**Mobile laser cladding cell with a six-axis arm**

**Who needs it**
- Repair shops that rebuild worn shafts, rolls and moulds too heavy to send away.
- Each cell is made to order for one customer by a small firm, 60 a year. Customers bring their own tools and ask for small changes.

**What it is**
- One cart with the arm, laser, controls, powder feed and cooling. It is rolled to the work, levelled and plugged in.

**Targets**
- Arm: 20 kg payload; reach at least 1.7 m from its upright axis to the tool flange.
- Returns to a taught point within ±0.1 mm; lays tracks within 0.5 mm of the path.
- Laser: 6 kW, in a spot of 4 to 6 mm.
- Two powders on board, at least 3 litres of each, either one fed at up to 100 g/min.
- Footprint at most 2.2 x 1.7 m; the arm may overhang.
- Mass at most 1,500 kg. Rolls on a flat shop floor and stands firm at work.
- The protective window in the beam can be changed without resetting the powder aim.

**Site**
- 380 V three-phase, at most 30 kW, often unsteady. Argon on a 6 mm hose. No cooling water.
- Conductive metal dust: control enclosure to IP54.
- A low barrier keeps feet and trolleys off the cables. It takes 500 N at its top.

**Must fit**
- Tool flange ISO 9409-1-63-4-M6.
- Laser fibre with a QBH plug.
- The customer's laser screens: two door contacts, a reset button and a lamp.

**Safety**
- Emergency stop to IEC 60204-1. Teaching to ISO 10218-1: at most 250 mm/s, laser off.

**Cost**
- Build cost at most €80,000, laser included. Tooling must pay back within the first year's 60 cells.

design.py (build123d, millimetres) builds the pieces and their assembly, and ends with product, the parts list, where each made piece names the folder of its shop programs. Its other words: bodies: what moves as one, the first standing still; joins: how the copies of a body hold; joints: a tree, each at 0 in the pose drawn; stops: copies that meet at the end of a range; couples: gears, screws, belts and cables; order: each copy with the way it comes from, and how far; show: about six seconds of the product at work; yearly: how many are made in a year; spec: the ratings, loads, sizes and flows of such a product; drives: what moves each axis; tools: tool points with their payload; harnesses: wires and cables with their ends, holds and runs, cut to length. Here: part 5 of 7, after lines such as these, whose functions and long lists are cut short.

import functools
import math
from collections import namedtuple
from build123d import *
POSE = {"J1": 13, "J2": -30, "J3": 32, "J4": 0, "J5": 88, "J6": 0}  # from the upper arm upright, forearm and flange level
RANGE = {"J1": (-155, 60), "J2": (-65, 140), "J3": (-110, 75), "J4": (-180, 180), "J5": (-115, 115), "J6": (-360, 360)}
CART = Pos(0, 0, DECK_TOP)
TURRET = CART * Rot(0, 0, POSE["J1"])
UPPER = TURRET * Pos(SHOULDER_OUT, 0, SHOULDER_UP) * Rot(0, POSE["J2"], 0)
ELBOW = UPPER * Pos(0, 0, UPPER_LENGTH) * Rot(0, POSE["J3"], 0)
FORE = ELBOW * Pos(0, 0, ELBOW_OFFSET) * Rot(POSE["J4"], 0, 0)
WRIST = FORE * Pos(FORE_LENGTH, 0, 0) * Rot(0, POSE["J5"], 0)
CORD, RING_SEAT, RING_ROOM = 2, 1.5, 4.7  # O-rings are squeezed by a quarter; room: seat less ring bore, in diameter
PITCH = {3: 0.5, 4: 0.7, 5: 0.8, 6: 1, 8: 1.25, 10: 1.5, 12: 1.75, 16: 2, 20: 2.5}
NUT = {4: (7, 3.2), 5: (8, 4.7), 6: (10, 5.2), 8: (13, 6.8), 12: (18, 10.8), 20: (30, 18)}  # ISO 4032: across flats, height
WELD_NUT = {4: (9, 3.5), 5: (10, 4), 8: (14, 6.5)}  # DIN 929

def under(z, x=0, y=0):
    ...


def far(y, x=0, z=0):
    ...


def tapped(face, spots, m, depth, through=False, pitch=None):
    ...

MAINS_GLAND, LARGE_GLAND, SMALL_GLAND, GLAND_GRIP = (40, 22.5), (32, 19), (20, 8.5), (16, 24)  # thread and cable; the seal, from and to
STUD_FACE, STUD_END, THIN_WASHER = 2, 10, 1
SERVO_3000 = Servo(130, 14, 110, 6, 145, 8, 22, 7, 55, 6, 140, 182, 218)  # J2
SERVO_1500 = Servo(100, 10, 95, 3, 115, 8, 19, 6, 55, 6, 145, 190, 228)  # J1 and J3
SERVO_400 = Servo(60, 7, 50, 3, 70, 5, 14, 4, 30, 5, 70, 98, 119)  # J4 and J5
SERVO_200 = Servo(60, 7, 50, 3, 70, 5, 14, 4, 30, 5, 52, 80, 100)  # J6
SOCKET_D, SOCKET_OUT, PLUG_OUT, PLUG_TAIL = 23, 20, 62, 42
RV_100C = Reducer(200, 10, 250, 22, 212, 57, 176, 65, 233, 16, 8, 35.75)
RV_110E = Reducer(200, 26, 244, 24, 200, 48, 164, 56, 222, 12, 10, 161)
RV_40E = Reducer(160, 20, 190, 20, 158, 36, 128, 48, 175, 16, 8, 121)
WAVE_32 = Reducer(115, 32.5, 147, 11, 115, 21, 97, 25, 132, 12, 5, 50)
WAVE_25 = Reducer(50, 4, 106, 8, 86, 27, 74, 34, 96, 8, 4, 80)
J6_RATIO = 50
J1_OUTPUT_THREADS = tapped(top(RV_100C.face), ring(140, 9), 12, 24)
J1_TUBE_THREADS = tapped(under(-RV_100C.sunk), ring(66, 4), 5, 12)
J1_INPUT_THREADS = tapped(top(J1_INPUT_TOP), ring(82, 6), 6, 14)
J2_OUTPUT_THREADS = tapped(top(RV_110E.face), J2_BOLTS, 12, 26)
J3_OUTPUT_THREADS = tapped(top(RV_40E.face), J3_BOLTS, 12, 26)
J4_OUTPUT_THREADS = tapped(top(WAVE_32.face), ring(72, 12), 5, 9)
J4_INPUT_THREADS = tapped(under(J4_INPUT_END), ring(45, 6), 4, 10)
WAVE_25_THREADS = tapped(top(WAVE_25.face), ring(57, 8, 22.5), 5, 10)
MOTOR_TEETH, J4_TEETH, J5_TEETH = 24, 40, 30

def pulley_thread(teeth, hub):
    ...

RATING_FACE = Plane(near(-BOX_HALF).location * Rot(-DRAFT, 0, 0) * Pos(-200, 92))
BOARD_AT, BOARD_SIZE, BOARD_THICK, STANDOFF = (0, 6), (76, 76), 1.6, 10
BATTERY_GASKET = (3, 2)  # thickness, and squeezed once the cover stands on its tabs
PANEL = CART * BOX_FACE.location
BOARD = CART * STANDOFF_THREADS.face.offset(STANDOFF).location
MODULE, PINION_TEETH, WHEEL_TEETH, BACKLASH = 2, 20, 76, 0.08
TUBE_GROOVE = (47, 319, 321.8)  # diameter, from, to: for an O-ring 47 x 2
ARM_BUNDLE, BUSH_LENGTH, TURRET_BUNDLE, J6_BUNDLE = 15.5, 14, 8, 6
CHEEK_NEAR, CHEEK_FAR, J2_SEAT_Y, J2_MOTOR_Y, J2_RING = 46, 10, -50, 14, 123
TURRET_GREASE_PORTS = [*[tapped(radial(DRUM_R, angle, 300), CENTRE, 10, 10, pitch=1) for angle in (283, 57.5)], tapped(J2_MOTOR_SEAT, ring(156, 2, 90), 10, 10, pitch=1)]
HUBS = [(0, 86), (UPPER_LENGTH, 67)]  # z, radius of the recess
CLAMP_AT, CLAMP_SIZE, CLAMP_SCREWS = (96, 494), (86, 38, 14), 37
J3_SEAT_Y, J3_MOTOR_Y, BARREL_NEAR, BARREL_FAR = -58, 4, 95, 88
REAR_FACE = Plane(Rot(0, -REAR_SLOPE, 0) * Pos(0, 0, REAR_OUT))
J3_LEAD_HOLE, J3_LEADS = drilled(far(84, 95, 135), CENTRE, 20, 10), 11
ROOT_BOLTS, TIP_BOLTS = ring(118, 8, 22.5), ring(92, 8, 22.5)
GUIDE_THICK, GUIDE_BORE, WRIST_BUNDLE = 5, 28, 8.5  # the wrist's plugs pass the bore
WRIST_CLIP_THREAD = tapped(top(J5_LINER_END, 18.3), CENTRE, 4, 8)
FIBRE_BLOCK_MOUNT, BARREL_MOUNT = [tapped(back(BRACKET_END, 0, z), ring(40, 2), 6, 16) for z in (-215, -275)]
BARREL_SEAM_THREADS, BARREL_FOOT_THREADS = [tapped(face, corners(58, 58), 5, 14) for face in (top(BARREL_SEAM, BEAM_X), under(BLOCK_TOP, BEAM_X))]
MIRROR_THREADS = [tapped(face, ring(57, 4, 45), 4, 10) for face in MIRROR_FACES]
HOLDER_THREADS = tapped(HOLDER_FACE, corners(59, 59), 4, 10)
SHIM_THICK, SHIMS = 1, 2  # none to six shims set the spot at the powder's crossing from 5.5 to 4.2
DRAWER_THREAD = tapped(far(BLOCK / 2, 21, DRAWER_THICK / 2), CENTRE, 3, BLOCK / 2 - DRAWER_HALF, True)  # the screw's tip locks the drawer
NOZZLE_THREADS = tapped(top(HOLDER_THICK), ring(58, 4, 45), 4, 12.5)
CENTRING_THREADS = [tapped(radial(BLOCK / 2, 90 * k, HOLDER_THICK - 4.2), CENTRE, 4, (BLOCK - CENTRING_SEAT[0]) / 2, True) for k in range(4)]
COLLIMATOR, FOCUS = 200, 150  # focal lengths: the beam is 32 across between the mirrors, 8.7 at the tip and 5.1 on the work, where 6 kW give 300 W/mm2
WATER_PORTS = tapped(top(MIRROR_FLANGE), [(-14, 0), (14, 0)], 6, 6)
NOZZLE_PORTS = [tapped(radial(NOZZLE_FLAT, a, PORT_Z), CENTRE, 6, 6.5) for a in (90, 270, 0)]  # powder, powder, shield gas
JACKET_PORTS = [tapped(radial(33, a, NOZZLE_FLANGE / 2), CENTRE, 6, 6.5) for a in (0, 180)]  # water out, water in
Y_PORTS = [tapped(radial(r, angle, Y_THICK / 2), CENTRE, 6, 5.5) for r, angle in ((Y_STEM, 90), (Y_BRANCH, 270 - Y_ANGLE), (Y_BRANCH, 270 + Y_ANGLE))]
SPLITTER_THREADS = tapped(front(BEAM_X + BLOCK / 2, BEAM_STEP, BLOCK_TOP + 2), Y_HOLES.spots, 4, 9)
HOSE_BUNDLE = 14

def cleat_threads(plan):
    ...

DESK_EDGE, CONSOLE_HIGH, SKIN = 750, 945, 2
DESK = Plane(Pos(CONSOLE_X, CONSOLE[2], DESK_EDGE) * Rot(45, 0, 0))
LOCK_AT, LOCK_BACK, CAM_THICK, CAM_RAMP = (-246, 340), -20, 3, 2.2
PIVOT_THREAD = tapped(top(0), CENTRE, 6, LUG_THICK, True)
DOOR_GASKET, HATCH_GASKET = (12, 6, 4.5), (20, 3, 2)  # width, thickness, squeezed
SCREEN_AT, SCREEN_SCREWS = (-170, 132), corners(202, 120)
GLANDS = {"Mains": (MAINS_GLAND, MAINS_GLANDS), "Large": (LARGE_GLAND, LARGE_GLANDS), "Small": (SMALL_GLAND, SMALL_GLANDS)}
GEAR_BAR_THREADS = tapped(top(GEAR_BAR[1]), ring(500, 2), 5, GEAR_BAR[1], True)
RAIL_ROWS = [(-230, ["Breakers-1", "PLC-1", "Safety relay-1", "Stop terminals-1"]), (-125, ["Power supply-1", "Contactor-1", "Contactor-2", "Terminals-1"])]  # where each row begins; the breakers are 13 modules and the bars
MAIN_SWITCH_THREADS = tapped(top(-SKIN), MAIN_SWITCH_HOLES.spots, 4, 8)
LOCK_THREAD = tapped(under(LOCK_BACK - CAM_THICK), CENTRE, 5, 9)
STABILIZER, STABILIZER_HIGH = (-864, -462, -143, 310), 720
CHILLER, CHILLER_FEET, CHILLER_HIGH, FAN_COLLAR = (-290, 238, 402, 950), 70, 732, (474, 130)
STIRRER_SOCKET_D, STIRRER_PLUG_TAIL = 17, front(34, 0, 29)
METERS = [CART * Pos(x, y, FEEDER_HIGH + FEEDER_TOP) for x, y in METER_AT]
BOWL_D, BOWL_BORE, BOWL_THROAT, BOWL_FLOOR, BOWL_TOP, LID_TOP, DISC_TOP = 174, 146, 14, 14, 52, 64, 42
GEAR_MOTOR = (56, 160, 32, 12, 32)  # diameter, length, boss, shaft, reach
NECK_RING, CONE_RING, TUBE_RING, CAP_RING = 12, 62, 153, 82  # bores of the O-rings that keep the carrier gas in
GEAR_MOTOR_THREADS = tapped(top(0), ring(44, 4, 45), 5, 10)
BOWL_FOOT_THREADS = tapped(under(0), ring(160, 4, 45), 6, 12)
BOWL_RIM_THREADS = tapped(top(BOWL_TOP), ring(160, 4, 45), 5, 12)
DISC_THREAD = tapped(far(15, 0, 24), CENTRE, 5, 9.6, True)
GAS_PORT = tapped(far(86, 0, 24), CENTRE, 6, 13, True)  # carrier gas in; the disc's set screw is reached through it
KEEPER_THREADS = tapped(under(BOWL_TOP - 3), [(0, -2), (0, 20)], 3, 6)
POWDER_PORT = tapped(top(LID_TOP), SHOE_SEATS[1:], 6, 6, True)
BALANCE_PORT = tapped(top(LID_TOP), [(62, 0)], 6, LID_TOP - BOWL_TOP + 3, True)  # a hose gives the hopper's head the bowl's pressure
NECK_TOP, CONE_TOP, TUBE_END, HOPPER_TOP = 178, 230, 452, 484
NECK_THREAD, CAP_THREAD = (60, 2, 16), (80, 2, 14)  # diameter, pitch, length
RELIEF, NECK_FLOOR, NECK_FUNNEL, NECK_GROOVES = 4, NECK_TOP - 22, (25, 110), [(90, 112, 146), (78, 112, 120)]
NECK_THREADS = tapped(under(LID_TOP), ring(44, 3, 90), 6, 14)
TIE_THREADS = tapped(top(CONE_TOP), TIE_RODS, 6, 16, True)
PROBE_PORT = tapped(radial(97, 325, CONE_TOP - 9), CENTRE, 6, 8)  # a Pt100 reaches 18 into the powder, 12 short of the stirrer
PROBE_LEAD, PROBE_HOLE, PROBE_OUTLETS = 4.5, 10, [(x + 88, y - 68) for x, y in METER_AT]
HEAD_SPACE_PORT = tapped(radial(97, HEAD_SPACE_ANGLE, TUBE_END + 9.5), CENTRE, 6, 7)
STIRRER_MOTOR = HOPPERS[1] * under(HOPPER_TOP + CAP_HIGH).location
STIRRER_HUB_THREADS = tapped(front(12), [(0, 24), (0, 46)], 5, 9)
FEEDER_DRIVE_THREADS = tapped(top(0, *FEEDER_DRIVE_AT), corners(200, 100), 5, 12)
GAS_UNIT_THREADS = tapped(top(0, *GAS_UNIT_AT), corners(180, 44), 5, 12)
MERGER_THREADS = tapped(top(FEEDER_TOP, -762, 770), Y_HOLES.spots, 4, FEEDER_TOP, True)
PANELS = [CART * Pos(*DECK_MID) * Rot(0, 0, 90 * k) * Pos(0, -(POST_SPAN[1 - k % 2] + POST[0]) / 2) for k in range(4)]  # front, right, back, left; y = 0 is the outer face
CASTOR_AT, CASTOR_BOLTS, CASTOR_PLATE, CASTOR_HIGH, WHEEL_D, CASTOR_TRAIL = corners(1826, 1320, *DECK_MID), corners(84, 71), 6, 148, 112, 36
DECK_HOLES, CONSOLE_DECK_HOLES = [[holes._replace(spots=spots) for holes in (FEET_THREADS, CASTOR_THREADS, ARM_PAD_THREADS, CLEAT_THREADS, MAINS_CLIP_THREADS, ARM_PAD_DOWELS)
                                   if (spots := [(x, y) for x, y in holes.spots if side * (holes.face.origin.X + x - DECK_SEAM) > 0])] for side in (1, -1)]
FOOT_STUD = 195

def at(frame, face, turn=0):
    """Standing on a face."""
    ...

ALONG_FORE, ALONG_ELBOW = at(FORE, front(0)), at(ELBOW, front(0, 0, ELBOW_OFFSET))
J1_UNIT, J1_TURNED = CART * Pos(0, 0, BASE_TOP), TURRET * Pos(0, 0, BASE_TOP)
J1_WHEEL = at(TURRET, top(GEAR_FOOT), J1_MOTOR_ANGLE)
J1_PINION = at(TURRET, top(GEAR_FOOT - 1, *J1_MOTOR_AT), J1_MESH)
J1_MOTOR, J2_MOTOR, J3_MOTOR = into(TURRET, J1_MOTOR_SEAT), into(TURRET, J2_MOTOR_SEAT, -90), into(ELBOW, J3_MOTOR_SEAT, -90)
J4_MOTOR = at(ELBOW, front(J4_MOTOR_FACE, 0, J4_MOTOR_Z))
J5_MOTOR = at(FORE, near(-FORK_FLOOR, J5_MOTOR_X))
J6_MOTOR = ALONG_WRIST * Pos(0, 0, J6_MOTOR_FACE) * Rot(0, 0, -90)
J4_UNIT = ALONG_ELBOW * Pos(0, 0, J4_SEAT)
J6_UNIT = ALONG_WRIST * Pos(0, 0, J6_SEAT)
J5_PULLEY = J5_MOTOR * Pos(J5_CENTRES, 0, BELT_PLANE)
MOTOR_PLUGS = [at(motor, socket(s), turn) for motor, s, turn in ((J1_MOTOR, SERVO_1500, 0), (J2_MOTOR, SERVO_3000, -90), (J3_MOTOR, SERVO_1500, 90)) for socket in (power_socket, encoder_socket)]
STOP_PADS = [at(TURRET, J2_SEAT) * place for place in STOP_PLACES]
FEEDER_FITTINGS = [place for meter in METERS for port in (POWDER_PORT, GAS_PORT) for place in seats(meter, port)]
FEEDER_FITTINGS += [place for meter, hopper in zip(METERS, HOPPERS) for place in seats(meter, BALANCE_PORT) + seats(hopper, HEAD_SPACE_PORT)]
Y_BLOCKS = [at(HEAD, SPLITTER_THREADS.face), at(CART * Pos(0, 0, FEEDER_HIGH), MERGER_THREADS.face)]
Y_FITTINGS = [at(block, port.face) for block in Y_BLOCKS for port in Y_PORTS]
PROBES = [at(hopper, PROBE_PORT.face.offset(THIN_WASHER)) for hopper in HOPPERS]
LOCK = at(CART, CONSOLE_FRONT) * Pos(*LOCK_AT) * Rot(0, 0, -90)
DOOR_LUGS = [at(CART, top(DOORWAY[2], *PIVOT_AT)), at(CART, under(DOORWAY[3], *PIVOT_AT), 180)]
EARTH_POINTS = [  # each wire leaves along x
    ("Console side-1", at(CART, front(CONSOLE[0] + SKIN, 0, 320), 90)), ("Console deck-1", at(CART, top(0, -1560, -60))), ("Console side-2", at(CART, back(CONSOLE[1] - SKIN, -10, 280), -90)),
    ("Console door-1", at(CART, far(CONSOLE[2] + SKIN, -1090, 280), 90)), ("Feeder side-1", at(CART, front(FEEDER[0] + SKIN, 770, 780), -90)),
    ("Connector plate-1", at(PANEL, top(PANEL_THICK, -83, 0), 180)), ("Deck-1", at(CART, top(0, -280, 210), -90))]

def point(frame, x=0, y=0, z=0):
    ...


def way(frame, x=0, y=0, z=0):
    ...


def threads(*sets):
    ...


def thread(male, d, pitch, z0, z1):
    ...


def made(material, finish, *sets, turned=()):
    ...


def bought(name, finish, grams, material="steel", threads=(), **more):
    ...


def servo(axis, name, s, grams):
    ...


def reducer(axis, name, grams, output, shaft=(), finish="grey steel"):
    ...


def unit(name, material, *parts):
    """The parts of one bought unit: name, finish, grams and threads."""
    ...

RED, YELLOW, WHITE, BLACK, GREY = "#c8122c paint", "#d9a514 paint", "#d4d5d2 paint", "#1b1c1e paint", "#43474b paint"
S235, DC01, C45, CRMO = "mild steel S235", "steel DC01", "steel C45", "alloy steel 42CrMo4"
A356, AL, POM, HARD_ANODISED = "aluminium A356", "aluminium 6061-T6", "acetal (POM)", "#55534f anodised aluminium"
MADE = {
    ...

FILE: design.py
    "Beam barrel": made(AL, "aluminium", BARREL_MOUNT, BARREL_SEAM_THREADS, BARREL_FOOT_THREADS),
    "Mirror block": made(AL, "aluminium", *MIRROR_THREADS, HOLDER_THREADS, SPLITTER_THREADS),
    "Nozzle holder": made(AL, "aluminium", NOZZLE_THREADS, DRAWER_THREAD, *CENTRING_THREADS),
    "Glass drawer": made(AL, "#3c86b4 anodised aluminium"),
    "Nozzle": made("copper", "#4a3229 copper", *NOZZLE_PORTS, *JACKET_PORTS),
    "Jacket lid": made("copper", "copper"),
    **{name: made(S235, GREY) for name in ("Boom foot", "Boom mast", "Boom rod", "Boom eye")},
    "Deck": made(S235, "#8d8c88 paint", *DECK_HOLES),
    "Console deck": made(S235, "#8d8c88 paint", *CONSOLE_DECK_HOLES),
    **{name: made(S235, "#8d8c88 paint") for name in ("Cross beam", "Spine beam")},
    **{name: made(S235, YELLOW) for name in ("Fence post", "Long rail", "Short rail", "Stile", "Fence tab")},
    "Cleat": made(S235, "#b4b7b8 paint"),
    **{name: made(DC01, WHITE) for name in ("Console shell", "Console side", "Console back", "Console shelf", "Console hatch", "Console door", "Feeder front", "Feeder side", "Feeder panel", "Feeder back")},
    **{name: made(S235, WHITE) for name in ("Door stop", "Lifting bar")},
    "Feeder top": made(S235, WHITE, MERGER_THREADS),
    "Door lug": made(S235, WHITE, PIVOT_THREAD),
    "Gear bar": made(S235, WHITE, GEAR_BAR_THREADS),
    "Gear plate": made("galvanised steel DX51D", "zinc steel"),
    "Metering bowl": made(AL, HARD_ANODISED, BOWL_FOOT_THREADS, BOWL_RIM_THREADS, GAS_PORT),
    "Metering disc": made(AL, HARD_ANODISED, DISC_THREAD),
    "Metering lid": made(AL, HARD_ANODISED, POWDER_PORT, BALANCE_PORT, KEEPER_THREADS),
    **{name: made(POM, "white plastic") for name in ("Powder shoe", "Pickup shoe")},
    "Hopper neck": made(AL, "aluminium", NECK_THREADS, turned=thread(False, *NECK_THREAD[:2], NECK_TOP - RING_SEAT, NECK_TOP - NECK_THREAD[2])),
    "Hopper cone": made(AL, HARD_ANODISED, TIE_THREADS, PROBE_PORT, turned=thread(True, *NECK_THREAD[:2], NECK_TOP - NECK_THREAD[2], NECK_TOP - RELIEF)),
    "Hopper tube": made(AL, "aluminium"),
    "Hopper lid": made(AL, HARD_ANODISED, HEAD_SPACE_PORT, turned=thread(False, *CAP_THREAD[:2], HOPPER_TOP - RING_SEAT, HOPPER_TOP - 16)),
    **{name: made(AL, "aluminium", turned=thread(True, *CAP_THREAD[:2], -CAP_THREAD[2], -RELIEF)) for name in ("Filler cap", "Stirrer cap")},
    "Stirrer hub": made("stainless steel 304", "stainless steel", STIRRER_HUB_THREADS),
    **{name: made("stainless steel 304", "stainless steel") for name in ("Stirrer", "Shoe keeper", "Nozzle shim")},
    "Y block": made(AL, HARD_ANODISED, *Y_PORTS),
    "J5 liner": made(AL, "aluminium", WRIST_CLIP_THREAD),
    **{name: made(DC01, WHITE) for name in ("Door frame", "Door collar", "Feeder sill")},
}
FASTENERS = {  # the arm's cap screws are class 12.9; those of arm and head, and all set screws, go in with thread locker; dowels are m6 in reamed holes
    "ISO4762 M3x6": ["Board screw", "Keeper screw"], "ISO4762 M3x10": ["Wrist cover screw"], "ISO4762 M3x16": ["Drawer screw"], "ISO4762 M4x8": ["Arm socket screw", "Main switch screw"], "ISO4762 M4x12": ["Battery cover screw"],
    "ISO4762 M4x16": ["J5 case screw", "J6 case screw", "Fibre socket screw"], "ISO4762 M4x20": ["Mirror screw", "Holder screw", "Y block screw"], "ISO4762 M4x30": ["J4 pulley screw", "Nozzle screw"],
    "ISO4762 M5x10": ["Connector plate screw", "Rear cover screw", "Gear plate screw", "Earth screw"], "ISO4762 M5x12": ["J4 motor screw", "J5 motor screw"], "ISO4762 M5x14": ["J6 motor screw"],
    "ISO4762 M5x16": ["Cable tube screw", "J5 plate screw", "J5 output screw", "J6 flange screw", "J6 input screw", "Gusset screw", "Disc motor screw", "Metering lid screw", "Stirrer motor screw"],
    "ISO4762 M5x20": ["J4 output screw", "Fork screw", "J6 output screw"], "ISO4762 M5x40": ["J4 case screw"], "ISO4762 M5x70": ["Mirror block screw", "Fibre block screw"],
    "ISO4762 M6x16": ["Bowl screw"], "ISO4762 M6x20": ["Boom screw", "J4 plate screw", "Neck screw", "Stop pad screw", "Bracket screw"], "ISO4762 M6x35": ["Pinion screw"], "ISO4762 M6x45": ["J2 input screw", "J3 input screw"],
    "ISO4762 M6x25": ["Centre wheel screw", "Forearm screw", "Tool post screw"], "ISO4762 M8x16": ["Deck screw", "Cleat screw", "Rack screw"],
    "ISO4017 M8x20": ["Castor screw"], "ISO4762 M8x25": ["J1 motor screw", "J3 motor screw"], "ISO4762 M8x30": ["J2 motor screw"], "ISO4762 M8x35": ["J3 case screw"],
    "ISO4762 M8x40": ["J1 case screw"], "ISO4762 M10x55": ["Stop block screw"], "ISO4762 M8x65": ["Fence screw"], "ISO4762 M10x45": ["J2 case screw"], "ISO4762 M10x80": ["Turret screw"],
    "ISO4762 M12x30": ["J1 output screw"], "ISO4762 M12x45": ["J2 output screw", "J3 output screw"], "ISO4762 M16x70": ["Stop pin screw"], "ISO4762 M16x45": ["Base screw"],
    "ISO7380 M3x5": ["Rating plate screw"], "ISO7380 M4x6": ["Screen screw"], "ISO7380 M4x8": ["Turret clip screw", "Wrist clip screw", "Head clip screw", "Roof clip screw", "Rail screw", "Feeder back screw"],
    "ISO7380 M4x10": ["Elbow gland screw", "Liner screw", "Hatch screw", "Mains clip screw"], "ISO7380 M4x12": ["Stub screw"], "ISO7380 M4x16": ["Fork clip screw"],
    "ISO7380 M5x12": ["Turret gland screw"], "ISO7380 M5x16": ["Feeder drive screw", "Gas unit screw"], "ISO7380 M5x20": ["Sleeve clamp screw"],
    "ISO4026 M4x6": ["Pulley set screw"], "ISO4026 M4x12": ["Centring screw"], "ISO4026 M5x8": ["Disc set screw", "Stirrer set screw"], "ROD M6x260": ["Tie rod"],
    "ISO4032 M6": ["Tie rod nut"], "ISO4032 M8": ["Fence nut"], "ISO7089 M8": ["Fence washer"], "ISO4032 M12": ["Eye nut"], "ISO4032 M20": ["Foot nut"],
    "ISO2338 10x40": ["Base dowel"], "ISO2338 8x24": ["Stop dowel"], "ISO2338 6x14": ["Tool dowel", "Bracket dowel"], "ISO2338 4x12": ["Head dowel"], "ISO4032 M4": ["Rail nut"], "ISO7380 M5x8": ["Lock screw"], "ISO7380 M5x40": ["Sleeve pinch screw"],
    **{f"ORING {bore}x{CORD}": [f"{name} O-ring" for name in names] for bore, *names in (
        (TUBE_GROOVE[0], "Cable tube"), (BOWL_BORE, "Bowl"), (NECK_RING, "Neck"), (CONE_RING, "Cone"), (TUBE_RING, "Lower tube", "Upper tube"), (CAP_RING, "Cap"), (GEAR_MOTOR[2], "Stirrer"))},
}
BARREL_THREAD = thread(True, 22, 1.5, -14, -1)
FITTING = bought("all-metal push-in fitting M6, 6 mm tube, straight, FKM seal, 150 C", "nickel", 11, "brass", thread(True, 6, 1, 0, -5))
BOUGHT = {
    **servo("J1", "100 frame, 1.5 kW, 4.8 N m", SERVO_1500, 6400), **servo("J2", "130 frame, 3 kW, 9.5 N m", SERVO_3000, 11500),
    **servo("J3", "100 frame, 1.5 kW, 4.8 N m", SERVO_1500, 6400), **servo("J4", "60 frame, 400 W, 1.27 N m", SERVO_400, 1600),
    **servo("J5", "60 frame, 400 W, 1.27 N m", SERVO_400, 1600), **servo("J6", "60 frame, 200 W, 0.64 N m", SERVO_200, 1200),
    **reducer("J1", "cycloidal reducer 100C, hollow, 36.75 to 1, 980 N m", (9000, 9000, 1500), (J1_OUTPUT_THREADS, J1_TUBE_THREADS), [J1_INPUT_THREADS], "blackened steel"),
    **reducer("J2", "cycloidal reducer 110E, 161 to 1, 1078 N m", (7600, 9200, 600), [J2_OUTPUT_THREADS], finish="blackened steel"),
    **reducer("J3", "cycloidal reducer 40E, 121 to 1, 412 N m", (4000, 4800, 500), [J3_OUTPUT_THREADS], finish="blackened steel"),
    **reducer("J4", "strain wave reducer, size 32 hollow unit with crossed roller bearing, 50 to 1, 76 N m", (3060, 900, 400), [J4_OUTPUT_THREADS], [J4_INPUT_THREADS]),
    **reducer("J5", "strain wave reducer, size 25 high-torque unit with input shaft and crossed roller bearing, 80 to 1, 82 N m", (700, 600, 250), [WAVE_25_THREADS]),
    **reducer("J6", "strain wave reducer, size 25 unit with crossed roller bearing, 50 to 1, 39 N m", (700, 600, 200), [WAVE_25_THREADS], finish="bright steel"),
    **unit("ball bearing 6812, 60 x 78 x 10", "bearing steel", ("J1 bearing inner ring", "bright steel", 45), ("J1 bearing outer ring", "bright steel", 60)),
    **unit("ball bearing 6811-2RS, 55 x 72 x 9", "bearing steel", ("J5 bearing inner ring", "bright steel", 35), ("J5 bearing outer ring", "bright steel", 48)),
    "Input seal": bought("shaft seal 40 x 62 x 7, NBR", "black rubber", 20, "rubber NBR"),
    "Stop pad": bought("polyurethane buffer 40 x 50 x 22, 95 Shore A, with steel bushes", "#e0b820 plastic", 55, "TPU"),
    "J4 seal": bought("shaft seal 130 x 150 x 10, NBR", "black rubber", 70, "rubber NBR"),
    "Disc seal": bought("shaft seal 12 x 22 x 7, NBR", "black rubber", 3, "rubber NBR"),
    "Shoe cushion": bought("closed-cell silicone foam washer 8 x 14 x 4", "grey rubber", 0.2, "foam"),
    "Motor pulley": bought("timing pulley HTD 5M, 24 teeth, 9 mm belt, bore 14, keyway", "aluminium", 45, "aluminium", threads(pulley_thread(MOTOR_TEETH, True))),
    "J5 pulley": bought("timing pulley HTD 5M, 30 teeth, 9 mm belt, bore 14, keyway", "aluminium", 60, "aluminium", threads(pulley_thread(J5_TEETH, False))),
    "J4 belt": bought("timing belt HTD 300-5M-9", "black rubber", 10, "rubber", flexible=True),
    "J5 belt": bought("timing belt HTD 460-5M-9", "black rubber", 15, "rubber", flexible=True),
    "Grease plug": bought("screw plug DIN906 M10x1", "zinc steel", 4, threads=thread(True, 10, 1, 0, -8)),
    "Air port plug": bought("screw plug DIN908 M10x1", "zinc steel", 7, threads=thread(True, 10, 1, 0, -8)),
    "Motor plug": bought("angled circular plug M23, with a 6-pole power or 9-pole signal insert", "black paint", 110, "zinc", thread(False, SOCKET_D, 1, -9, 0)),
    "Dust cap": bought("rubber dust cap with strap for an M23 socket", "black rubber", 5, "rubber"),
    **unit("heavy-duty connector 16B, 32 poles, 500 V 16 A, housing and latched hood", "aluminium", ("Arm socket", "#2a2b2d paint", 220), ("Arm hood", "#2a2b2d paint", 330)),
    **unit("heavy-duty connector 10B, 42 poles, 250 V 10 A, housing and latched hood", "aluminium", ("Signal socket", "#2a2b2d paint", 180), ("Signal hood", "#2a2b2d paint", 270)),
    "Standoff": bought("hexagon standoff M3 x 10, male and female", "brass", 2, "brass", thread(False, 3, 0.5, 0, -7) + thread(True, 3, 0.5, -STANDOFF, -STANDOFF - 4)),
    **{f"{name} clip": bought(f"nylon P-clip {d} mm", "black plastic", 2, "PA6") for name, d in (("Turret", TURRET_BUNDLE), ("Fork", J6_BUNDLE), ("Wrist", J6_BUNDLE), ("Fibre", 10), ("Hose", HOSE_BUNDLE), ("Mains", MAINS_GLAND[1]))},
    **{f"{name} grommet": bought(f"rubber grommet, bore {bore}", "black rubber", bore / 4, "rubber") for name, bore in (("Elbow", J3_LEADS), ("Hose", 19), ("Battery", 6), ("Feeder", 7), ("Probe", PROBE_LEAD))},
    **{f"{name} grommet": bought(f"slit rubber grommet for cables with plugs, bore {bore}", "black rubber", bore / 2, "rubber") for name, bore in (("Guide", WRIST_BUNDLE), ("Fibre", 10))},
    "Cable bush": bought(f"split rubber cable insert 50 x 14, bore {ARM_BUNDLE}", "black rubber", 30, "rubber NBR"),
    **{f"{name} sealing washer": bought(f"copper sealing washer DIN7603 A{size}", "copper", 0.4, "copper") for name, size in (("Bowl", "5x9"), ("Stirrer", "5x9"), ("Neck", "6x10"), ("Probe", "6x10"))},
    "Fibre loop": bought("releasable cable tie 7.6 mm", "black plastic", 2, "PA6", flexible=True),
    "Boom label": bought("self-adhesive polyurethane label 23 x 160: do not hang on the boom", "#e0b820 plastic", 1, "TPU"),
    "Floor label": bought("self-adhesive polyurethane label 240 x 50: roll on flat floors only", "#e0b820 plastic", 4, "TPU"),
    "Head fitting": FITTING,
    "Feeder fitting": FITTING,
    "Y fitting": FITTING,
    **{f"{name} mirror": bought(f"diamond-turned copper mirror, 90 degree off-axis paraboloid, f {focal}, water cooled, nickel-plated flange with a dowel slot", "nickel", 850, "copper", threads(WATER_PORTS))
       for name, focal in (("Collimating", COLLIMATOR), ("Focusing", FOCUS))},
    "Cover glass": bought("fused silica window 42 x 3, coated for 1070 nm", "clear", 9, "glass"),
    "Glass seal": bought("spring-energised PTFE face seal for a 42 mm cover glass, 36 x 42.4 x 3.1", "white plastic", 2, "PTFE", flexible=True),
    **unit("QBH fibre connector with bayonet receiver", "stainless steel", ("Fibre socket", "#1e88b0 paint", 150), ("Bayonet ring", "stainless steel", 120), ("Fibre plug", "stainless steel", 300)),
    "Long mesh": bought("welded wire mesh, 3 mm wire, 85 pitch, cut 873 x 331", YELLOW, 380, S235),
    "Short mesh": bought("welded wire mesh, 3 mm wire, 85 pitch, cut 655 x 331", YELLOW, 250, S235),
    "Post cap": bought("pressed steel pyramid cap for a 50 x 50 post", YELLOW, 55, S235),
    **unit("heavy swivel castor, 112 x 44 polyurethane on iron, 500 kg", "steel", ("Castor plate", "zinc steel", 700), ("Castor fork", "zinc steel", 1500), ("Castor tyre", "#8e1c22 plastic", 330)),
    "Levelling foot": bought("levelling foot M20 x 160, base 80, 2000 kg", "zinc steel", 950, threads=thread(True, 20, 2.5, 35, FOOT_STUD)),
    "Door pivot": bought("shoulder screw ISO7379 8 x 10, M6", "blackened steel", 11, threads=thread(True, 6, 1, -11, 0)),
    "Door washer": bought("nylon thrust washer 8.4 x 16 x 3", "white plastic", 0.5, "PA6"),
    **unit("flush quarter-turn cabinet lock with detent, 22 mm barrel", "zinc", ("Door lock", "chrome", 115, thread(True, 22, 1.5, LOCK_BACK, -1)), ("Lock spindle", "chrome", 15, threads(LOCK_THREAD))),
    "Lock nut": bought("lock nut M22 x 1.5", "zinc steel", 10, threads=thread(False, 22, 1.5, 0, 5)),
    "Lock cam": bought("cranked cam for a cabinet lock", "zinc steel", 40),
    **{f"{name} gasket": bought(f"self-adhesive closed-cell EPDM strip {wide} x {thick}", "black rubber", 22, "foam") for name, (wide, thick, _) in (("Door", DOOR_GASKET), ("Hatch", HATCH_GASKET))},
    "Filter fan": bought("snap-in filter fan 148 x 148, IP54, 24 V 6 W, 55 m3/h", "light grey plastic", 600, "ABS"),
    "Outlet filter": bought("snap-in outlet filter 148 x 148, IP54", "light grey plastic", 200, "ABS"),
    "Battery gasket": bought(f"self-adhesive closed-cell EPDM strip 4 x {BATTERY_GASKET[0]}", "black rubber", 1, "foam"),
    **{f"{name} nut": bought(f"weld nut DIN929 M{m}", WHITE, 1.5, S235, thread(False, m, PITCH[m], 0, WELD_NUT[m][1])) for name, m in (("Shelf", 5), ("Rack", 8), ("Roof", 4), ("Hatch", 4), ("Feeder", 4))},
    "Fence spacer": bought("steel spacer 12 x 8.4 x 50", "zinc steel", 22),
    "Fork clip spacer": bought("aluminium spacer 10 x 4.3 x 6", "aluminium", 1, "aluminium"),
    **{name: bought("nut M5 with captive toothed lock washer", "zinc steel", 1.5, threads=thread(False, 5, PITCH[5], 0, NUT[5][1])) for name in ("Earth screw nut", "Earth nut")},
    "Earth stud": bought("flanged weld stud M5 x 8, left bare of paint", "zinc steel", 3, S235, thread(True, 5, PITCH[5], STUD_FACE, STUD_END)),
    **{part: entry for size, ((m, _), _) in {**GLANDS, "Feeder": GLANDS["Small"]}.items() for part, entry in (
        (f"{size} gland", bought(f"cable gland M{m} x 1.5", "black plastic", m, "PA6", thread(True, m, 1.5, -10, 0))), (f"{size} gland seal", bought(f"cable gland M{m} x 1.5", "black rubber", 2, "rubber")),
        (f"{size} gland nut", bought(f"lock nut M{m} x 1.5", "black plastic", 4, "PA6", thread(False, m, 1.5, 0, 6))))},
    "Arm controller": bought("robot controller with six servo drives and brake outputs, 6 kVA, a separate 230 V logic supply, and terminals for the pendant's stop and enabling contacts", GREY, 28000),
    "Fibre laser": bought("fibre laser source 6000 W, 1070 nm, water cooled, 380 V", BLACK, 95000),
    "Rail end clamp": bought("screw end clip for a 35 mm rail", "grey plastic", 10, "PA6"),
    "DIN rail": bought("top hat rail EN 60715, 35 x 7.5 x 500", "zinc steel", 170),
    **{name: bought(rating, "light grey plastic", grams, "PC") for name, rating, grams in (
        ("Breakers", "circuit breakers 400 V on a busbar: 3 poles of 32, 16 and 16 A, 2 poles of 6 A, and two single poles of 6 A, with neutral and earth bars", 1600),
        ("Terminals", "ten rail terminals 2.5 mm2, 800 V, three of them green-yellow and two blue", 110), ("Stop terminals", "four rail terminals 2.5 mm2", 45),
        ("Contactor", "contactor, 4 poles and mirror contact, 400 V 18 A, 24 V coil", 500),
        ("Power supply", "rail power supply 380 V to 24 V, 5 A", 600), ("PLC", "PLC, 24 V, 16 in, 16 out, 0-10 V outputs", 450),
        ("Safety relay", "configurable safety relay, 24 V: 12 safe inputs with test pulses, 5 safe outputs, 2 safe contacts and 3 signal outputs", 400))},
    **unit("main switch: circuit breaker 400 V 50 A, with neutral and earth terminals and a padlockable rotary handle", "PC",
           ("Main switch", "grey plastic", 900, threads(MAIN_SWITCH_THREADS)), ("Main switch handle", "red plastic", 70)),
    **unit("touch screen 7 inch, 24 V", "ABS", ("Screen case", "#a9abad plastic", 450, threads(tapped(under(0), SCREEN_SCREWS, 4, 6))), ("Screen glass", "#161b28 plastic", 120)),
    **unit("selector switch operator 22 mm, 2 positions", "PA6", ("Selector barrel", "chrome", 14), ("Selector knob", "black plastic", 7)),
    **unit("push button operator 22 mm, green", "PA6", ("Button barrel", "chrome", 14), ("Button cap", "#12804a plastic", 3)),
    **unit("push button operator 22 mm, red", "PA6", ("Feed stop barrel", "chrome", 14), ("Feed stop cap", "#7a1c14 plastic", 3)),

    "Nozzle washer": bought("hardened thick washer 4.3 x 9 x 2", "blackened steel", 0.8),
    "Legend plate": bought("legend plate holder for a 22 mm operator", "black plastic", 2, "PA6"),
    "Heat display": bought("temperature setter and display 48 x 48, 24 V, RS-485, with panel clips", "#c07a2c plastic", 130, "PC"),
    **unit("emergency stop operator 22 mm, 40 mm head", "PA6", ("Stop barrel", "chrome", 14), ("Stop mushroom", "red plastic", 14)),
    "Contact block": bought("contact block with collar for a 22 mm operator, two poles", "grey plastic", 30, "PA6", thread(False, 22, 1.5, -SKIN, -15)),
    "Eye bolt": bought("lifting eye bolt M12, 340 kg", "zinc steel", 163, threads=thread(True, 12, 1.75, -20, 0)),
    **unit("three-phase voltage stabilizer SBW-H, 30 kVA, 380 V", "steel", ("Stabilizer", "#c6cbca paint", 125000, threads(*cleat_threads(STABILIZER))), ("Stabilizer meter", "black plastic", 60),
           ("Stabilizer dial", "white plastic", 5), ("Amber lamp", "#e09a20 plastic", 10), ("Green lamp", "#109070 plastic", 10), ("Red lamp", "#c83048 plastic", 10)),
    **unit("teach pendant, 8 inch, with stop button and enabling switch", "ABS", ("Pendant", "#1c1f26 plastic", 1100), ("Pendant trim", "#c8202c plastic", 80),
           ("Pendant screen", "#b9b4ac plastic", 150), ("Pendant boot", "#e0401c plastic", 15)),
    **unit("two-loop water chiller for a 6 kW laser, 380 V, with a flow switch in each return and an alarm contact", "steel", ("Chiller", WHITE, 125000, threads(*cleat_threads(CHILLER))), ("Chiller fan guard", GREY, 6000), ("Chiller display", "black plastic", 120)),
    "Feeder drive": bought("feeder control unit, 230 V: three 24 V motor drives, two heater controllers with Pt100 inputs, and three gas outputs", GREY, 1800, threads=threads(FEEDER_DRIVE_THREADS)),
    "Gas unit": bought("gas manifold, 24 V: 1 bar regulator and three flow valves for 1 to 30 L/min, shut without current", "aluminium", 1400, "aluminium", threads(GAS_UNIT_THREADS)),
    **unit("planetary gear motor, 56 mm, 24 V 20 W, 15 rpm, with encoder", "steel", ("Disc motor", "grey steel", 1500, threads(GEAR_MOTOR_THREADS)), ("Disc motor shaft", "bright steel", 45)),
    **unit("gear motor, 56 mm, 24 V 10 W, 30 rpm, with shaft seal and M12 socket", "steel", ("Stirrer motor", "#23262e paint", 750, threads(GEAR_MOTOR_THREADS)), ("Stirrer motor shaft", "bright steel", 45)),
    "Heating jacket": bought("silicone heating jacket 24 V 100 W with thermostat and thermal fuse", "#c24a32 rubber", 380, "silicone", flexible=True),
    "Hopper probe": bought("screw-in Pt100 probe M6, 3 x 50 sheath, with a screened three-wire lead", "stainless steel", 12, "stainless steel", thread(True, 6, 1, 0, -PROBE_PORT.depth)),
    "Stirrer socket": bought("circular panel socket M17, 4 poles", "nickel", 14, "zinc", thread(True, STIRRER_SOCKET_D, 1, -10, 0) + thread(True, STIRRER_SOCKET_D, 1, 2, 9)),
    "Stirrer socket nut": bought("lock nut M17 x 1", "nickel", 3, "brass", thread(False, STIRRER_SOCKET_D, 1, 0, 3)),
    "Stirrer plug": bought("angled circular plug M17, 4 poles", "nickel", 40, "zinc", thread(False, STIRRER_SOCKET_D, 1, 3, 9)),
}
for barrel in ("Selector barrel", "Button barrel", "Feed stop barrel", "Stop barrel"):
    BOUGHT[barrel]["threads"] = BARREL_THREAD
PIECES = {**{name: {"folder": name.lower().replace(" ", "_"), **entry} for name, entry in MADE.items()},
          **BOUGHT, **{name: {"bought": size, **({"finish": "zinc steel"} if " M" in size else {})} for size, names in FASTENERS.items() for name in names}}


# ---------------------------------------------------------------- bodies, joints and drives
def each(name, count, first=1):
    return [f"{name}-{k}" for k in range(first, first + count)]


def one(*names):
    return [f"{name}-1" for name in names]


def motor_case(axis):
    return one(f"{axis} motor stator", f"{axis} motor brake", f"{axis} motor encoder")


def whole_motor(axis):
    return motor_case(axis) + one(f"{axis} motor rotor")


def open_reducer(axis):
    return one(f"{axis} reducer case", f"{axis} reducer output")


def whole_reducer(axis):
    return open_reducer(axis) + one(f"{axis} reducer input")


BODIES = {
    "cart": one("Deck", "Base"),
    "turret": [*one("Turret", "Turret plate", "J1 reducer output", "Cable tube", "Cable tube O-ring", "Cable bush", "J1 bearing outer ring", "Stop pin", "Stop pin screw", "Turret gland", "J2 reducer case", "Input seal"),
               *motor_case("J1"), *motor_case("J2"), *each("Cable tube screw", 4), *each("J1 output screw", 9), *each("Turret screw", 10), *each("J1 motor screw", 4), *each("Grease plug", 4),
               *each("Motor plug", 4), *each("Dust cap", 2), *each("Turret gland screw", 4), *each("Turret clip", 2), *each("Turret clip screw", 2), *each("J2 case screw", 12), *each("J2 motor screw", 4),
               *each("Stop pad", 2), *each("Stop pad screw", 4), *each("Stop block", 2), *each("Stop dowel", 4), *each("Stop block screw", 4)],
    "upper arm": [*one("Upper arm", "J2 reducer output", "J3 reducer output"), *each("Shoulder washer plate", 3), *each("J2 output screw", 12), *each("Elbow washer plate", 2),
                  *each("J3 output screw", 6), *each("Sleeve clamp", 2), *each("Sleeve clamp screw", 2), *each("Sleeve pinch screw", 2)],
    "elbow": [*one("Elbow housing", "J3 reducer case", "Elbow grommet", "Air port plug", "Elbow gland", "Rear cover", "Collar", "J4 reducer case", "J4 motor plate", "J4 belt", "J4 seal",
                   "Boom foot", "Boom mast", "Boom rod", "Boom label"), "Input seal-2", *each("Grease plug", 2, 5), *motor_case("J3"), *motor_case("J4"), *each("Motor plug", 2, 5), *each("J3 case screw", 16),
              *each("J3 motor screw", 4), *each("Elbow gland screw", 4), *each("Rear cover screw", 4), *each("J4 case screw", 12), *each("J4 motor screw", 4), *each("J4 plate screw", 2),
              *each("Boom eye", 3), *each("Fibre loop", 3), *each("Boom screw", 4)],
    "forearm": [*one("Forearm", "J4 reducer output", "J4 output flange", "J4 liner", "Cable guide", "Guide grommet", "Wrist fork", "J5 reducer case", "J5 motor plate", "J5 belt", "Bearing stub",
                     "J5 bearing inner ring", "Fork clip", "Fork clip spacer", "Fork clip screw"), *motor_case("J5"), *each("J4 output screw", 12), *each("Liner screw", 2), *each("Forearm screw", 8), *each("Fork screw", 8),
                *each("J5 case screw", 8), *each("J5 motor screw", 4), *each("J5 plate screw", 4), *each("Stub screw", 6), *each("Wrist cover", 2), *each("Wrist cover screw", 12)],
    "wrist": [*one("Wrist body", "J5 reducer output", "J5 bearing outer ring", "J5 liner", "Wrist clip", "Wrist clip screw", "J6 motor flange", "J6 reducer case"), *motor_case("J6"), *each("J5 output screw", 8),
              *each("J6 flange screw", 6), *each("J6 motor screw", 4), *each("J6 case screw", 8)],
    "tool": [*one("Tool flange", "J6 reducer output", "Tool dowel", "Tool post", "Offset plate", "Head plate", "Gusset", "Beam barrel", "Mirror block", "Cover glass", "Nozzle",
                  "Fibre socket", "Bayonet ring", "Fibre plug"), *each("J6 output screw", 8), *each("Tool post screw", 4), *each("Bracket screw", 10), *each("Gusset screw", 4),
             *each("Mirror block screw", 4), *one("Collimating mirror", "Focusing mirror", "Glass seal"), *each("Mirror screw", 8), *each("Nozzle screw", 4), *each("Head fitting", 9), *each("Fibre socket screw", 4),
             *one("Fibre block", "Nozzle holder", "Glass drawer", "Drawer screw", "Jacket lid", "Head clip screw"), "Hose clip-2", *each("Head dowel", 6),
             *each("Fibre block screw", 4), *each("Holder screw", 4), *each("Nozzle washer", 4), *each("Centring screw", 4),
             *each("Bracket dowel", 6), *each("Nozzle shim", SHIMS), "Y block-1", *each("Y block screw", 2), *each("Y fitting", 3)],
    "J1 centre gear": [*one("Centre wheel", "J1 reducer input", "J1 bearing inner ring"), *each("Centre wheel screw", 6)],
    "J1 rotor": one("J1 motor rotor", "J1 pinion", "Pinion washer", "Pinion screw"),
    "J2 rotor": one("J2 motor rotor", "J2 reducer input", "J2 input screw"),
    "J3 rotor": one("J3 motor rotor", "J3 reducer input", "J3 input screw"),
    "J4 wave generator": [*one("J4 reducer input", "J4 pulley"), *each("J4 pulley screw", 6)],
    "J4 rotor": one("J4 motor rotor", "Motor pulley", "Pulley set screw"),
    "J5 wave generator": [*one("J5 reducer input", "J5 pulley"), "Pulley set screw-3"],
    "J5 rotor": ["J5 motor rotor-1", "Motor pulley-2", "Pulley set screw-2"],
    "J6 rotor": one("J6 motor rotor", "J6 reducer input", "J6 input screw"),
    **{f"metering disc {k}": [f"Metering disc-{k}", f"Disc motor shaft-{k}", f"Disc set screw-{k}"] for k in (1, 2)},
    "door": [*one("Console door", "Door gasket", "Door lock", "Lock nut"), "Earth stud-4", "Earth nut-4"],
    "latch": one("Lock spindle", "Lock cam", "Lock screw"),
    "stirrer": [*one("Stirrer", "Stirrer hub", "Stirrer motor shaft"), *each("Stirrer set screw", 2)],
}


def hinge(name, on, moves, place):
    """About the z of a place."""
    limits = {"range": [limit - POSE[name] for limit in RANGE[name]]} if name in RANGE else {}
    return {"name": name, "type": "hinge", "on": on, "moves": moves, "at": point(place), "axis": way(place, z=1), **limits}


DOOR_AJAR = 11.9  # up to the fence; with the front panel's four screws out, the door opens 110 degrees
# J1's range ends short of the chiller. The other five are the bare arm's; on the cart, the controller's zones keep it off cabinets, fence and boom
JOINTS = [
    hinge("J1", "cart", "turret", J1_UNIT), hinge("J2", "turret", "upper arm", at(UPPER, far(J2_SEAT_Y))), hinge("J3", "upper arm", "elbow", at(ELBOW, far(J3_SEAT_Y))),
    hinge("J4", "elbow", "forearm", J4_UNIT), hinge("J5", "forearm", "wrist", at(WRIST, far(0))), hinge("J6", "wrist", "tool", J6_UNIT),
    *[hinge(name, on, name, place) for name, on, place in (
        ("J1 centre gear", "turret", J1_WHEEL), ("J1 rotor", "turret", J1_PINION), ("J2 rotor", "turret", J2_MOTOR), ("J3 rotor", "elbow", J3_MOTOR),
        ("J4 wave generator", "elbow", J4_UNIT), ("J4 rotor", "elbow", J4_MOTOR), ("J5 wave generator", "forearm", J5_PULLEY), ("J5 rotor", "forearm", J5_MOTOR),
        ("J6 rotor", "wrist", J6_MOTOR), ("metering disc 1", "cart", METERS[0]), ("metering disc 2", "cart", METERS[1]), ("stirrer", "cart", STIRRER_MOTOR))],
    {**hinge("door", "cart", "door", DOOR_LUGS[0]), "range": [0, DOOR_AJAR], "after": {"latch": 90}, "holds_by": one("Lock cam", "Door frame")},
    {**hinge("latch", "door", "latch", LOCK), "range": [0, 90], "holds_by": one("Door lock", "Lock spindle")},
]
STOPS = [{"joint": "door", "at": 0, "between": one("Console door", "Door stop")}, {"joint": "door", "at": DOOR_AJAR, "between": ["Console door-1", "Long rail-2"]}]


def geared(follows, axis, ratio, moved):
    return {"follows": follows, "drive": axis, "ratio": ratio, "between": one(f"{axis} reducer input", f"{axis} reducer {moved}"), "unit": True}


COUPLES = [
    geared("J1 centre gear", "J1", RV_100C.ratio, "output"),
    {"follows": "J1 rotor", "drive": "J1 centre gear", "ratio": -WHEEL_TEETH / PINION_TEETH, "between": one("J1 pinion", "Centre wheel")},
    geared("J2 rotor", "J2", -RV_110E.ratio, "output"),
    geared("J3 rotor", "J3", RV_40E.ratio, "output"),
    geared("J4 wave generator", "J4", -WAVE_32.ratio, "output"),
    {"follows": "J4 rotor", "drive": "J4 wave generator", "between": ["Motor pulley-1", "J4 pulley-1"], "belt": "J4 belt-1"},
    geared("J5 wave generator", "J5", WAVE_25.ratio, "output"),
    {"follows": "J5 rotor", "drive": "J5 wave generator", "between": ["Motor pulley-2", "J5 pulley-1"], "belt": "J5 belt-1"},
    geared("J6 rotor", "J6", -J6_RATIO, "output"),
]
# Rated: motor torque x ratio x efficiency (0.8 cycloidal, 0.7 strain wave), or the reducer's rating if that is less.
DRIVES = [{"joint": axis, "by": one(f"{axis} motor stator", f"{axis} motor rotor"), "rated": rated, "peak": peak, "speed": speed, "brake": True} for axis, rated, peak, speed in (
    ("J1", 510, 1530, 110), ("J2", 1078, 2690, 140), ("J3", 410, 1030, 134), ("J4", 72, 216, 273), ("J5", 82, 178, 240), ("J6", 22, 66, 375))]
DRIVES += [{"joint": f"metering disc {k}", "by": [f"Disc motor-{k}", f"Disc motor shaft-{k}"], "rated": 8, "peak": 16, "speed": 90} for k in (1, 2)]
DRIVES += [{"joint": "stirrer", "by": one("Stirrer motor", "Stirrer motor shaft"), "rated": 2, "peak": 4, "speed": 180}]


# ---------------------------------------------------------------- joins and order of assembly
def panel_copies(k):
    kind = ("Long", "Short")[k % 2]
    return each(f"{kind} rail", 2, k // 2 * 2 + 1), each("Stile", 3, 3 * k + 1), each(f"{kind} mesh", 2, k // 2 * 2 + 1), each("Fence tab", 4, 4 * k + 1)


def welds(these, those):
    return [[a, b, "weld"] for a in these for b in those]


def panel_welds(k):
    bars, stiles, meshes, tabs = panel_copies(k)
    return welds(stiles + meshes, bars) + welds(tabs[:2], stiles[:1]) + welds(tabs[2:], stiles[2:])


JOINS = [  # MIG welds, stitched on sheet; nuts and studs are resistance-welded
    *welds(["Console deck-1", "Fence post-2", "Fence post-3"], one("Deck")), *welds(["Fence post-1", "Fence post-4"], one("Console deck")),
    *welds(one("Cross beam", "Spine beam"), one("Console deck")), *welds(each("Cross beam", 2, 2) + each("Spine beam", 2), one("Deck")),
    *[join for k in (1, 2) for join in welds([f"Spine beam-{k}"], each("Cross beam", 2, k))],
    *[[f"Post cap-{k}", f"Fence post-{k}", "weld"] for k in range(1, 5)], *[join for k in range(4) for join in panel_welds(k)],
    *welds(one("Cable tongue"), one("Connector plate")), *welds([*one("Boom foot", "Boom rod"), "Boom eye-3"], one("Boom mast")), *welds(each("Boom eye", 2), one("Boom rod")),
    *welds(one("Console shell", "Console back") + each("Console shelf", 2) + each("Lifting bar", 2) + one("Gear bar", "Door frame"), each("Console side", 2)), *welds(each("Door collar", 2), one("Door frame")),
    *welds(each("Cleat", 2) + each("Door lug", 2) + each("Roof nut", 2) + one("Door stop", "Door frame"), one("Console shell")),
    *welds(each("Cleat", 2, 3) + each("Hatch nut", 8), one("Console back")), *[[f"Earth stud-{k}", copy, "weld"] for k, (copy, _) in enumerate(EARTH_POINTS, 1)],
    *welds(each("Shelf nut", 2), ["Console shelf-2"]),
    *[join for k in (1, 2) for join in welds(each("Rack nut", 4, 4 * k - 3), [f"Console shelf-{k}"])],
    *welds(one("Feeder top", "Feeder front", "Feeder sill"), one("Feeder side", "Feeder panel")), *welds(each("Cleat", 2, 5), one("Feeder front")),
    *welds(each("Feeder nut", 3) + ["Cleat-7"], one("Feeder side")), *welds(each("Feeder nut", 3, 4) + ["Cleat-8"], one("Feeder panel")),
    *[[a, b, "press"] for a, b in (("Input seal-1", "Turret-1"), ("Input seal-2", "Elbow housing-1"), ("J4 seal-1", "Collar-1"),
                                   ("Base dowel-1", "Deck-1"), ("Base dowel-2", "Deck-1"), ("Tool dowel-1", "Tool flange-1"), ("J1 bearing inner ring-1", "Centre wheel-1"),
                                   ("J5 bearing outer ring-1", "Wrist body-1"), ("J5 liner-1", "Wrist body-1"), ("Cable bush-1", "Turret-1"), ("Cable guide-1", "Forearm-1"), ("Disc seal-1", "Metering bowl-1"), ("Disc seal-2", "Metering bowl-2"))],
    ["J1 bearing outer ring-1", "Turret-1", "glue"], ["J5 bearing inner ring-1", "Bearing stub-1", "glue"],  # removable bearing compound
    *[[copy, "Turret-1", "press"] for copy in each("Stop dowel", 4)], *[[copy, "Mirror block-1", "press"] for copy in each("Head dowel", 4)],
    *[[copy, "Beam barrel-1", "press"] for copy in each("Head dowel", 2, 5)], ["Glass seal-1", "Glass drawer-1", "press"],
    ["Dust cap-1", "J1 motor stator-1", "press"], ["Dust cap-2", "J1 motor encoder-1", "press"],
    *[[copy, host, "press"] for k, host in enumerate(one("Tool post", "Head plate", "Beam barrel")) for copy in each("Bracket dowel", 2, 2 * k + 1)],
    *[[f"Heating jacket-{k}", f"Hopper tube-{k}", "clamp"] for k in (1, 2)],
    *[[copy, f"DIN rail-{k}", "snap"] for k, (_, row) in enumerate(RAIL_ROWS, 1) for copy in row], *[[f"Rail end clamp-{k + 1}", f"DIN rail-{k // 2 + 1}", "clamp"] for k in range(4)],
    *[[f"Fibre loop-{k}", f"Boom eye-{k}", "tie"] for k in (1, 2, 3)],
    *[[f"{name} gasket-1", host, "glue"] for name, host in (("Door", "Console door-1"), ("Hatch", "Console hatch-1"), ("Battery", "Battery cover-1"))],
    *[[copy, "Console hatch-1", "snap"] for copy in one("Filter fan", "Outlet filter")],
    ["Boom label-1", "Boom rod-1", "glue"], ["Floor label-1", "Console shell-1", "glue"],
    ["Jacket lid-1", "Nozzle-1", "braze"], ["Heat display-1", "Feeder panel-1", "snap"], ["Pendant-1", "Stabilizer-1", "rests"],
]
UP, DOWN, NEAR, FAR, AHEAD, BEHIND = (0, 0, 1), (0, 0, -1), (0, -1, 0), (0, 1, 0), (1, 0, 0), (-1, 0, 0)


def listed(copies):
    return copies if isinstance(copies, list) else [copies if copies[0] == "@" or copies[-1].isdigit() else f"{copies}-1"]


def put(copies, frame=CART, side=UP, travel=100):
    return {"put": listed(copies), "from": way(frame, *side), "travel": travel}


def lead_in(copies, frame, *moves):
    """Straight moves, from its place outward."""
    return {"put": listed(copies), "path": [way(frame, *move) for move in moves]}


def stack(frame, side, *layers, travel=100):
    return [put(copies, frame, side, travel) for copies in layers]


def group(name, first, *rest):
    return {"group": name, "steps": [{"put": listed(first)}, *rest]}


def earth_steps(k):
    return stack(EARTH_POINTS[k - 1][1], UP, f"Earth stud-{k}", f"Earth nut-{k}")


def y_block_steps(k):
    return [group(f"Y block {k}", f"Y block-{k}", *[put(f"Y fitting-{n + 1}", Y_FITTINGS[n]) for n in range(3 * k - 3, 3 * k)]),
            *stack(Y_BLOCKS[k - 1], UP, f"@Y block {k}", each("Y block screw", 2, 2 * k - 1))]


def panel_steps(k):
    bars, stiles, meshes, tabs = panel_copies(k)
    return [group(f"panel {k + 1}", bars[0], *stack(CART, UP, stiles, bars[1]), *stack(PANELS[k], NEAR, meshes, tabs)),
            *stack(PANELS[k], NEAR, each("Fence spacer", 4, 4 * k + 1), f"@panel {k + 1}", each("Fence screw", 4, 4 * k + 1)),
            *stack(PANELS[k], FAR, each("Fence washer", 4, 4 * k + 1), each("Fence nut", 4, 4 * k + 1), travel=13)]


def channel_steps(k):
    def its(name, count=1):
        return each(name, count, count * (k - 1) + 1)

    return [group(f"disc drive {k}", its("Metering bowl"), put(its("Disc seal")), put(its("Disc motor") + its("Disc motor shaft"), side=DOWN), put(its("Bowl sealing washer", 4)), put(its("Disc motor screw", 4)),
                  put(its("Metering disc")), *stack(CART, FAR, its("Disc set screw"), f"Feeder fitting-{2 * k}")),
            put(f"@disc drive {k}", travel=200), put(its("Bowl screw", 4), side=DOWN, travel=920),
            group(f"shoes {k}", its("Shoe keeper"), put(its("Powder shoe"), side=FAR), put(its("Pickup shoe"), side=NEAR)),
            group(f"lid {k}", its("Metering lid"), put([f"Feeder fitting-{2 * k - 1}", f"Feeder fitting-{2 * k + 3}"]), put(its("Neck O-ring")), put(its("Hopper neck")),
                  *stack(CART, DOWN, its("Neck sealing washer", 3), its("Neck screw", 3), its("Shoe cushion", 2), f"@shoes {k}", its("Keeper screw", 2))),
            *stack(CART, UP, its("Bowl O-ring"), f"@lid {k}", its("Metering lid screw", 4), its("Cone O-ring"), its("Hopper cone"), its("Lower tube O-ring"), its("Hopper tube"), its("Heating jacket"),
                   its("Tie rod", 4), its("Upper tube O-ring"), its("Hopper lid"), its("Tie rod nut", 4), its("Cap O-ring"), travel=260), put(f"Feeder fitting-{2 * k + 4}", FEEDER_FITTINGS[2 * k + 3]),
            *stack(PROBES[k - 1], UP, its("Probe sealing washer"), its("Hopper probe"), travel=55), put(its("Probe grommet"))]


ON_DESK, BY_THE_HATCH = at(CART, DESK), [(0, 500, 0), (0, 0, -80), (0, 750, 0)]
CART_ORDER = [
    {"put": one("Deck")}, put("Console deck", side=BEHIND), *stack(CART, DOWN, each("Cross beam", 3), each("Spine beam", 2), travel=120), *stack(CART, UP, each("Fence post", 4), each("Post cap", 4)),
    *stack(CART, DOWN, *[[f"Castor {part}-{k}" for part in ("plate", "fork", "tyre")] for k in range(1, 5)]),
    *[lead_in([f"Castor screw-{4 * k + n}" for k in range(4)], CART, (0, 0, -21), (*spot, 0), (0, 0, -140)) for n, spot in enumerate(CASTOR_BOLTS, 1)],
    put(each("Levelling foot", 6), side=DOWN), *stack(CART, UP, each("Foot nut", 6), each("Base dowel", 2)), *earth_steps(2), *earth_steps(7),
]
ARM_ORDER = [
    *stack(at(CART, RATING_FACE), UP, "Rating plate", each("Rating plate screw", 4), travel=12),
    group("J1 reducer", whole_reducer("J1"), *stack(CART, DOWN, "Cable tube", each("Cable tube screw", 4), travel=180)),
    *stack(CART, UP, "@J1 reducer", each("J1 case screw", 16), "Turret plate", each("J1 output screw", 9), "Centre wheel", each("Centre wheel screw", 6),
           one("J1 bearing inner ring", "J1 bearing outer ring"), "Cable tube O-ring"),
    group("turret", "Turret", *stack(CART, DOWN, "Stop pin", "Stop pin screw"), *[put(f"Grease plug-{k}", at(TURRET, port.face)) for k, port in zip((1, 2), TURRET_GREASE_PORTS)],
          *stack(TURRET, FAR, "Input seal-1", each("Grease plug", 2, 3), each("Turret clip", 2), each("Turret clip screw", 2))),
    put("@turret"), put(each("Turret screw", 10)), lead_in("Cable bush", TURRET, (0, 0, 40), (0, -200, 0)),
    group("J1 motor", whole_motor("J1"), *stack(CART, DOWN, "J1 pinion", "Pinion washer", "Pinion screw")), put("@J1 motor"), put(each("J1 motor screw", 4)),
    *[group(f"stop {k}", f"Stop block-{k}", *stack(place, NEAR, f"Stop pad-{k}", each("Stop pad screw", 2, 2 * k - 1))) for k, place in enumerate(STOP_PADS, 1)],
    *stack(TURRET, NEAR, open_reducer("J2"), each("J2 case screw", 12), each("Stop dowel", 4), "@stop 1", "@stop 2", each("Stop block screw", 4), "Turret gland", each("Turret gland screw", 4)),
    *[group(f"{axis} motor", whole_motor(axis), *stack(place, UP, f"{axis} reducer input", f"{axis} input screw")) for axis, place in (("J2", J2_MOTOR), ("J3", J3_MOTOR))],
    *stack(TURRET, FAR, "@J2 motor", each("J2 motor screw", 4)),
    group("upper arm", "Upper arm", *[lead_in(f"Sleeve clamp-{k + 1}", UPPER, (0, 0, HUBS[k][0] - CLAMP_AT[k]), (0, -80, 0)) for k in range(2)], put(each("Sleeve clamp screw", 2) + each("Sleeve pinch screw", 2), UPPER, NEAR)),
    *stack(UPPER, NEAR, "@upper arm", each("Shoulder washer plate", 3), each("J2 output screw", 12)),
    group("J4 reducer", whole_reducer("J4"), *stack(ELBOW, BEHIND, "J4 pulley", each("J4 pulley screw", 6))),
    *[group(f"{axis} motor", whole_motor(axis), put(f"{axis} motor plate", place), put(each(f"{axis} motor screw", 4), place, DOWN), put(f"Motor pulley-{k}", place),
            put(f"Pulley set screw-{k}", place, BEHIND)) for k, axis, place in ((1, "J4", J4_MOTOR), (2, "J5", J5_MOTOR))],
    group("elbow", "Elbow housing", *stack(ELBOW, FAR, "Input seal-2", "Elbow grommet"), put("Grease plug-5", ELBOW, DOWN), put("Grease plug-6", ELBOW, BEHIND),
          *stack(ELBOW, NEAR, open_reducer("J3"), each("J3 case screw", 16), "Air port plug", "Elbow gland", each("Elbow gland screw", 4)),
          *stack(ELBOW, FAR, "@J3 motor", each("J3 motor screw", 4), travel=180),
          # The belt is hung on the loose motor through the open nose, the plain J4 pulley slides into it, and the motor is drawn up and screwed fast.
          put("@J4 motor", ELBOW, BEHIND, 300), {"put": one("J4 belt"), "in_place": "threaded"},
          *stack(ELBOW, AHEAD, "Collar", "@J4 reducer", each("J4 case screw", 12)), put(each("J4 plate screw", 2), ELBOW, BEHIND, 300)),
    put("@elbow", UPPER, FAR), *stack(UPPER, NEAR, each("Elbow washer plate", 2), each("J3 output screw", 6)),
    put(each("Dust cap", 2), MOTOR_PLUGS[0], UP, 40), *[put(f"Motor plug-{k + 1}", place, UP, 15) for k, place in enumerate(MOTOR_PLUGS)],
    group("connector plate", "Connector plate", put("Cable tongue", PANEL, DOWN), *earth_steps(6),
          *stack(PANEL, UP, "Arm socket", "Signal socket", each("Arm socket screw", 8), "Arm hood", "Signal hood")),
    *stack(BOARD, UP, "Battery grommet", each("Standoff", 4), "Battery board", each("Board screw", 4)),
    *stack(FORE, AHEAD, "J4 seal", "J4 output flange", each("J4 output screw", 12), "J4 liner", each("Liner screw", 2), "Forearm", each("Forearm screw", 8), "Cable guide", "Guide grommet", "Wrist fork", travel=130),
    *[lead_in(f"Fork screw-{k}", ALONG_FORE, (0, 0, -22), (*spot, 0)) for k, spot in enumerate(TIP_BOLTS, 1)], put("Wrist body", FORE, AHEAD, 160),
    *stack(FORE, NEAR, whole_reducer("J5"), each("J5 case screw", 8), "J5 pulley", travel=60), put("Pulley set screw-3", FORE, BEHIND, 30),
    *stack(FORE, FAR, each("J5 output screw", 8), "J5 liner", one("J5 bearing inner ring", "J5 bearing outer ring"), "Bearing stub", each("Stub screw", 6),
           "Fork clip spacer", "Fork clip", "Fork clip screw", "Wrist clip", "Wrist clip screw", travel=150),
    put("@J5 motor", FORE, NEAR, 160), {"put": one("J5 belt"), "in_place": "threaded"}, put(each("J5 plate screw", 4), FORE, NEAR),
    group("J6 motor", "J6 motor flange", *stack(WRIST, BEHIND, whole_motor("J6"), each("J6 motor screw", 4))),
    *stack(WRIST, AHEAD, "@J6 motor", each("J6 flange screw", 6), "J6 reducer input", "J6 input screw", open_reducer("J6"), each("J6 case screw", 8), "Tool flange", each("J6 output screw", 8), travel=120),
    *stack(PANEL, UP, "@connector plate", each("Connector plate screw", 4), travel=180),
    group("battery cover", "Battery cover", put("Battery gasket", BOARD, DOWN)), *stack(BOARD, UP, "@battery cover", each("Battery cover screw", 2)),
    *stack(at(ELBOW, REAR_FACE), UP, "Rear cover", each("Rear cover screw", 4)),
    *stack(FORE, NEAR, "Wrist cover-1", each("Wrist cover screw", 6)), *stack(FORE, FAR, "Wrist cover-2", each("Wrist cover screw", 6, 7)),
]
CABINET_ORDER = [
    put(one("Chiller", "Chiller fan guard", "Chiller display")), put(each("Cleat", 4, 13), travel=10), put(each("Cleat screw", 2, 5), side=NEAR, travel=20), put(each("Cleat screw", 2, 7), side=FAR, travel=20),
    put(each("Deck screw", 4, 13), travel=20),
    put(one("Stabilizer", "Amber lamp", "Green lamp", "Red lamp") + each("Stabilizer meter", 2) + each("Stabilizer dial", 2)), put(each("Cleat", 4, 9), travel=10),
    put(each("Cleat screw", 2), side=NEAR, travel=20), put(each("Cleat screw", 2, 3), side=FAR, travel=20), put(each("Deck screw", 4, 9), travel=20),
    group("feeder side", "Feeder side", put(each("Feeder nut", 3), side=NEAR), *earth_steps(5)), group("feeder panel", "Feeder panel", put(each("Feeder nut", 3, 4), side=NEAR)),
    group("feeder", "Feeder front", *stack(CART, FAR, "@feeder side", "@feeder panel", "Feeder sill", each("Cleat", 2, 7)), put("Feeder top"),
          *stack(CART, NEAR, each("Cleat", 2, 5), each("Feeder grommet", 2), "Stirrer socket"), put("Stirrer socket nut", side=FAR, travel=460), put("Stirrer plug", side=NEAR),
          *[put([f"Feeder gland-{k}", f"Feeder gland seal-{k}"], side=FAR) for k in (1, 2)], lead_in(each("Feeder gland nut", 2), CART, (0, -30, 0), (0, 0, -100)),
          put(one("Feeder drive", "Gas unit"), side=DOWN, travel=920), put(each("Feeder drive screw", 4) + each("Gas unit screw", 4)), *y_block_steps(2), *channel_steps(1), *channel_steps(2),
          group("stirrer", one("Stirrer motor", "Stirrer motor shaft"), put("Stirrer hub", side=DOWN), put("Stirrer set screw-1", side=AHEAD),
                *stack(CART, DOWN, "Stirrer O-ring", "Stirrer cap", each("Stirrer sealing washer", 4), each("Stirrer motor screw", 4), "Stirrer"), put("Stirrer set screw-2", side=AHEAD)),
          put("Filler cap"), put("@stirrer", travel=330),
          *stack(CART, AHEAD, ["Selector barrel-2", "Selector knob-2"], one("Feed stop barrel", "Feed stop cap")),
          lead_in(each("Contact block", 2, 6), CART, (-20, 0, 0), (0, 0, -920)), put("Heat display", side=AHEAD)),
    put("@feeder"), put(each("Deck screw", 4, 5), travel=20),
    *[group(f"side {k}", f"Console side-{k}", *earth_steps(2 * k - 1)) for k in (1, 2)],
    group("shelf 1", "Console shelf-1", put(each("Rack nut", 4), side=DOWN)), group("shelf 2", "Console shelf-2", put(each("Rack nut", 4, 5), side=DOWN), put(each("Shelf nut", 2), side=FAR)),
    group("back", "Console back", put(each("Hatch nut", 8), side=NEAR), *stack(CART, FAR, each("Cleat", 2, 3))),
    group("door frame", "Door frame", *stack(CART, NEAR, *each("Door collar", 2))),
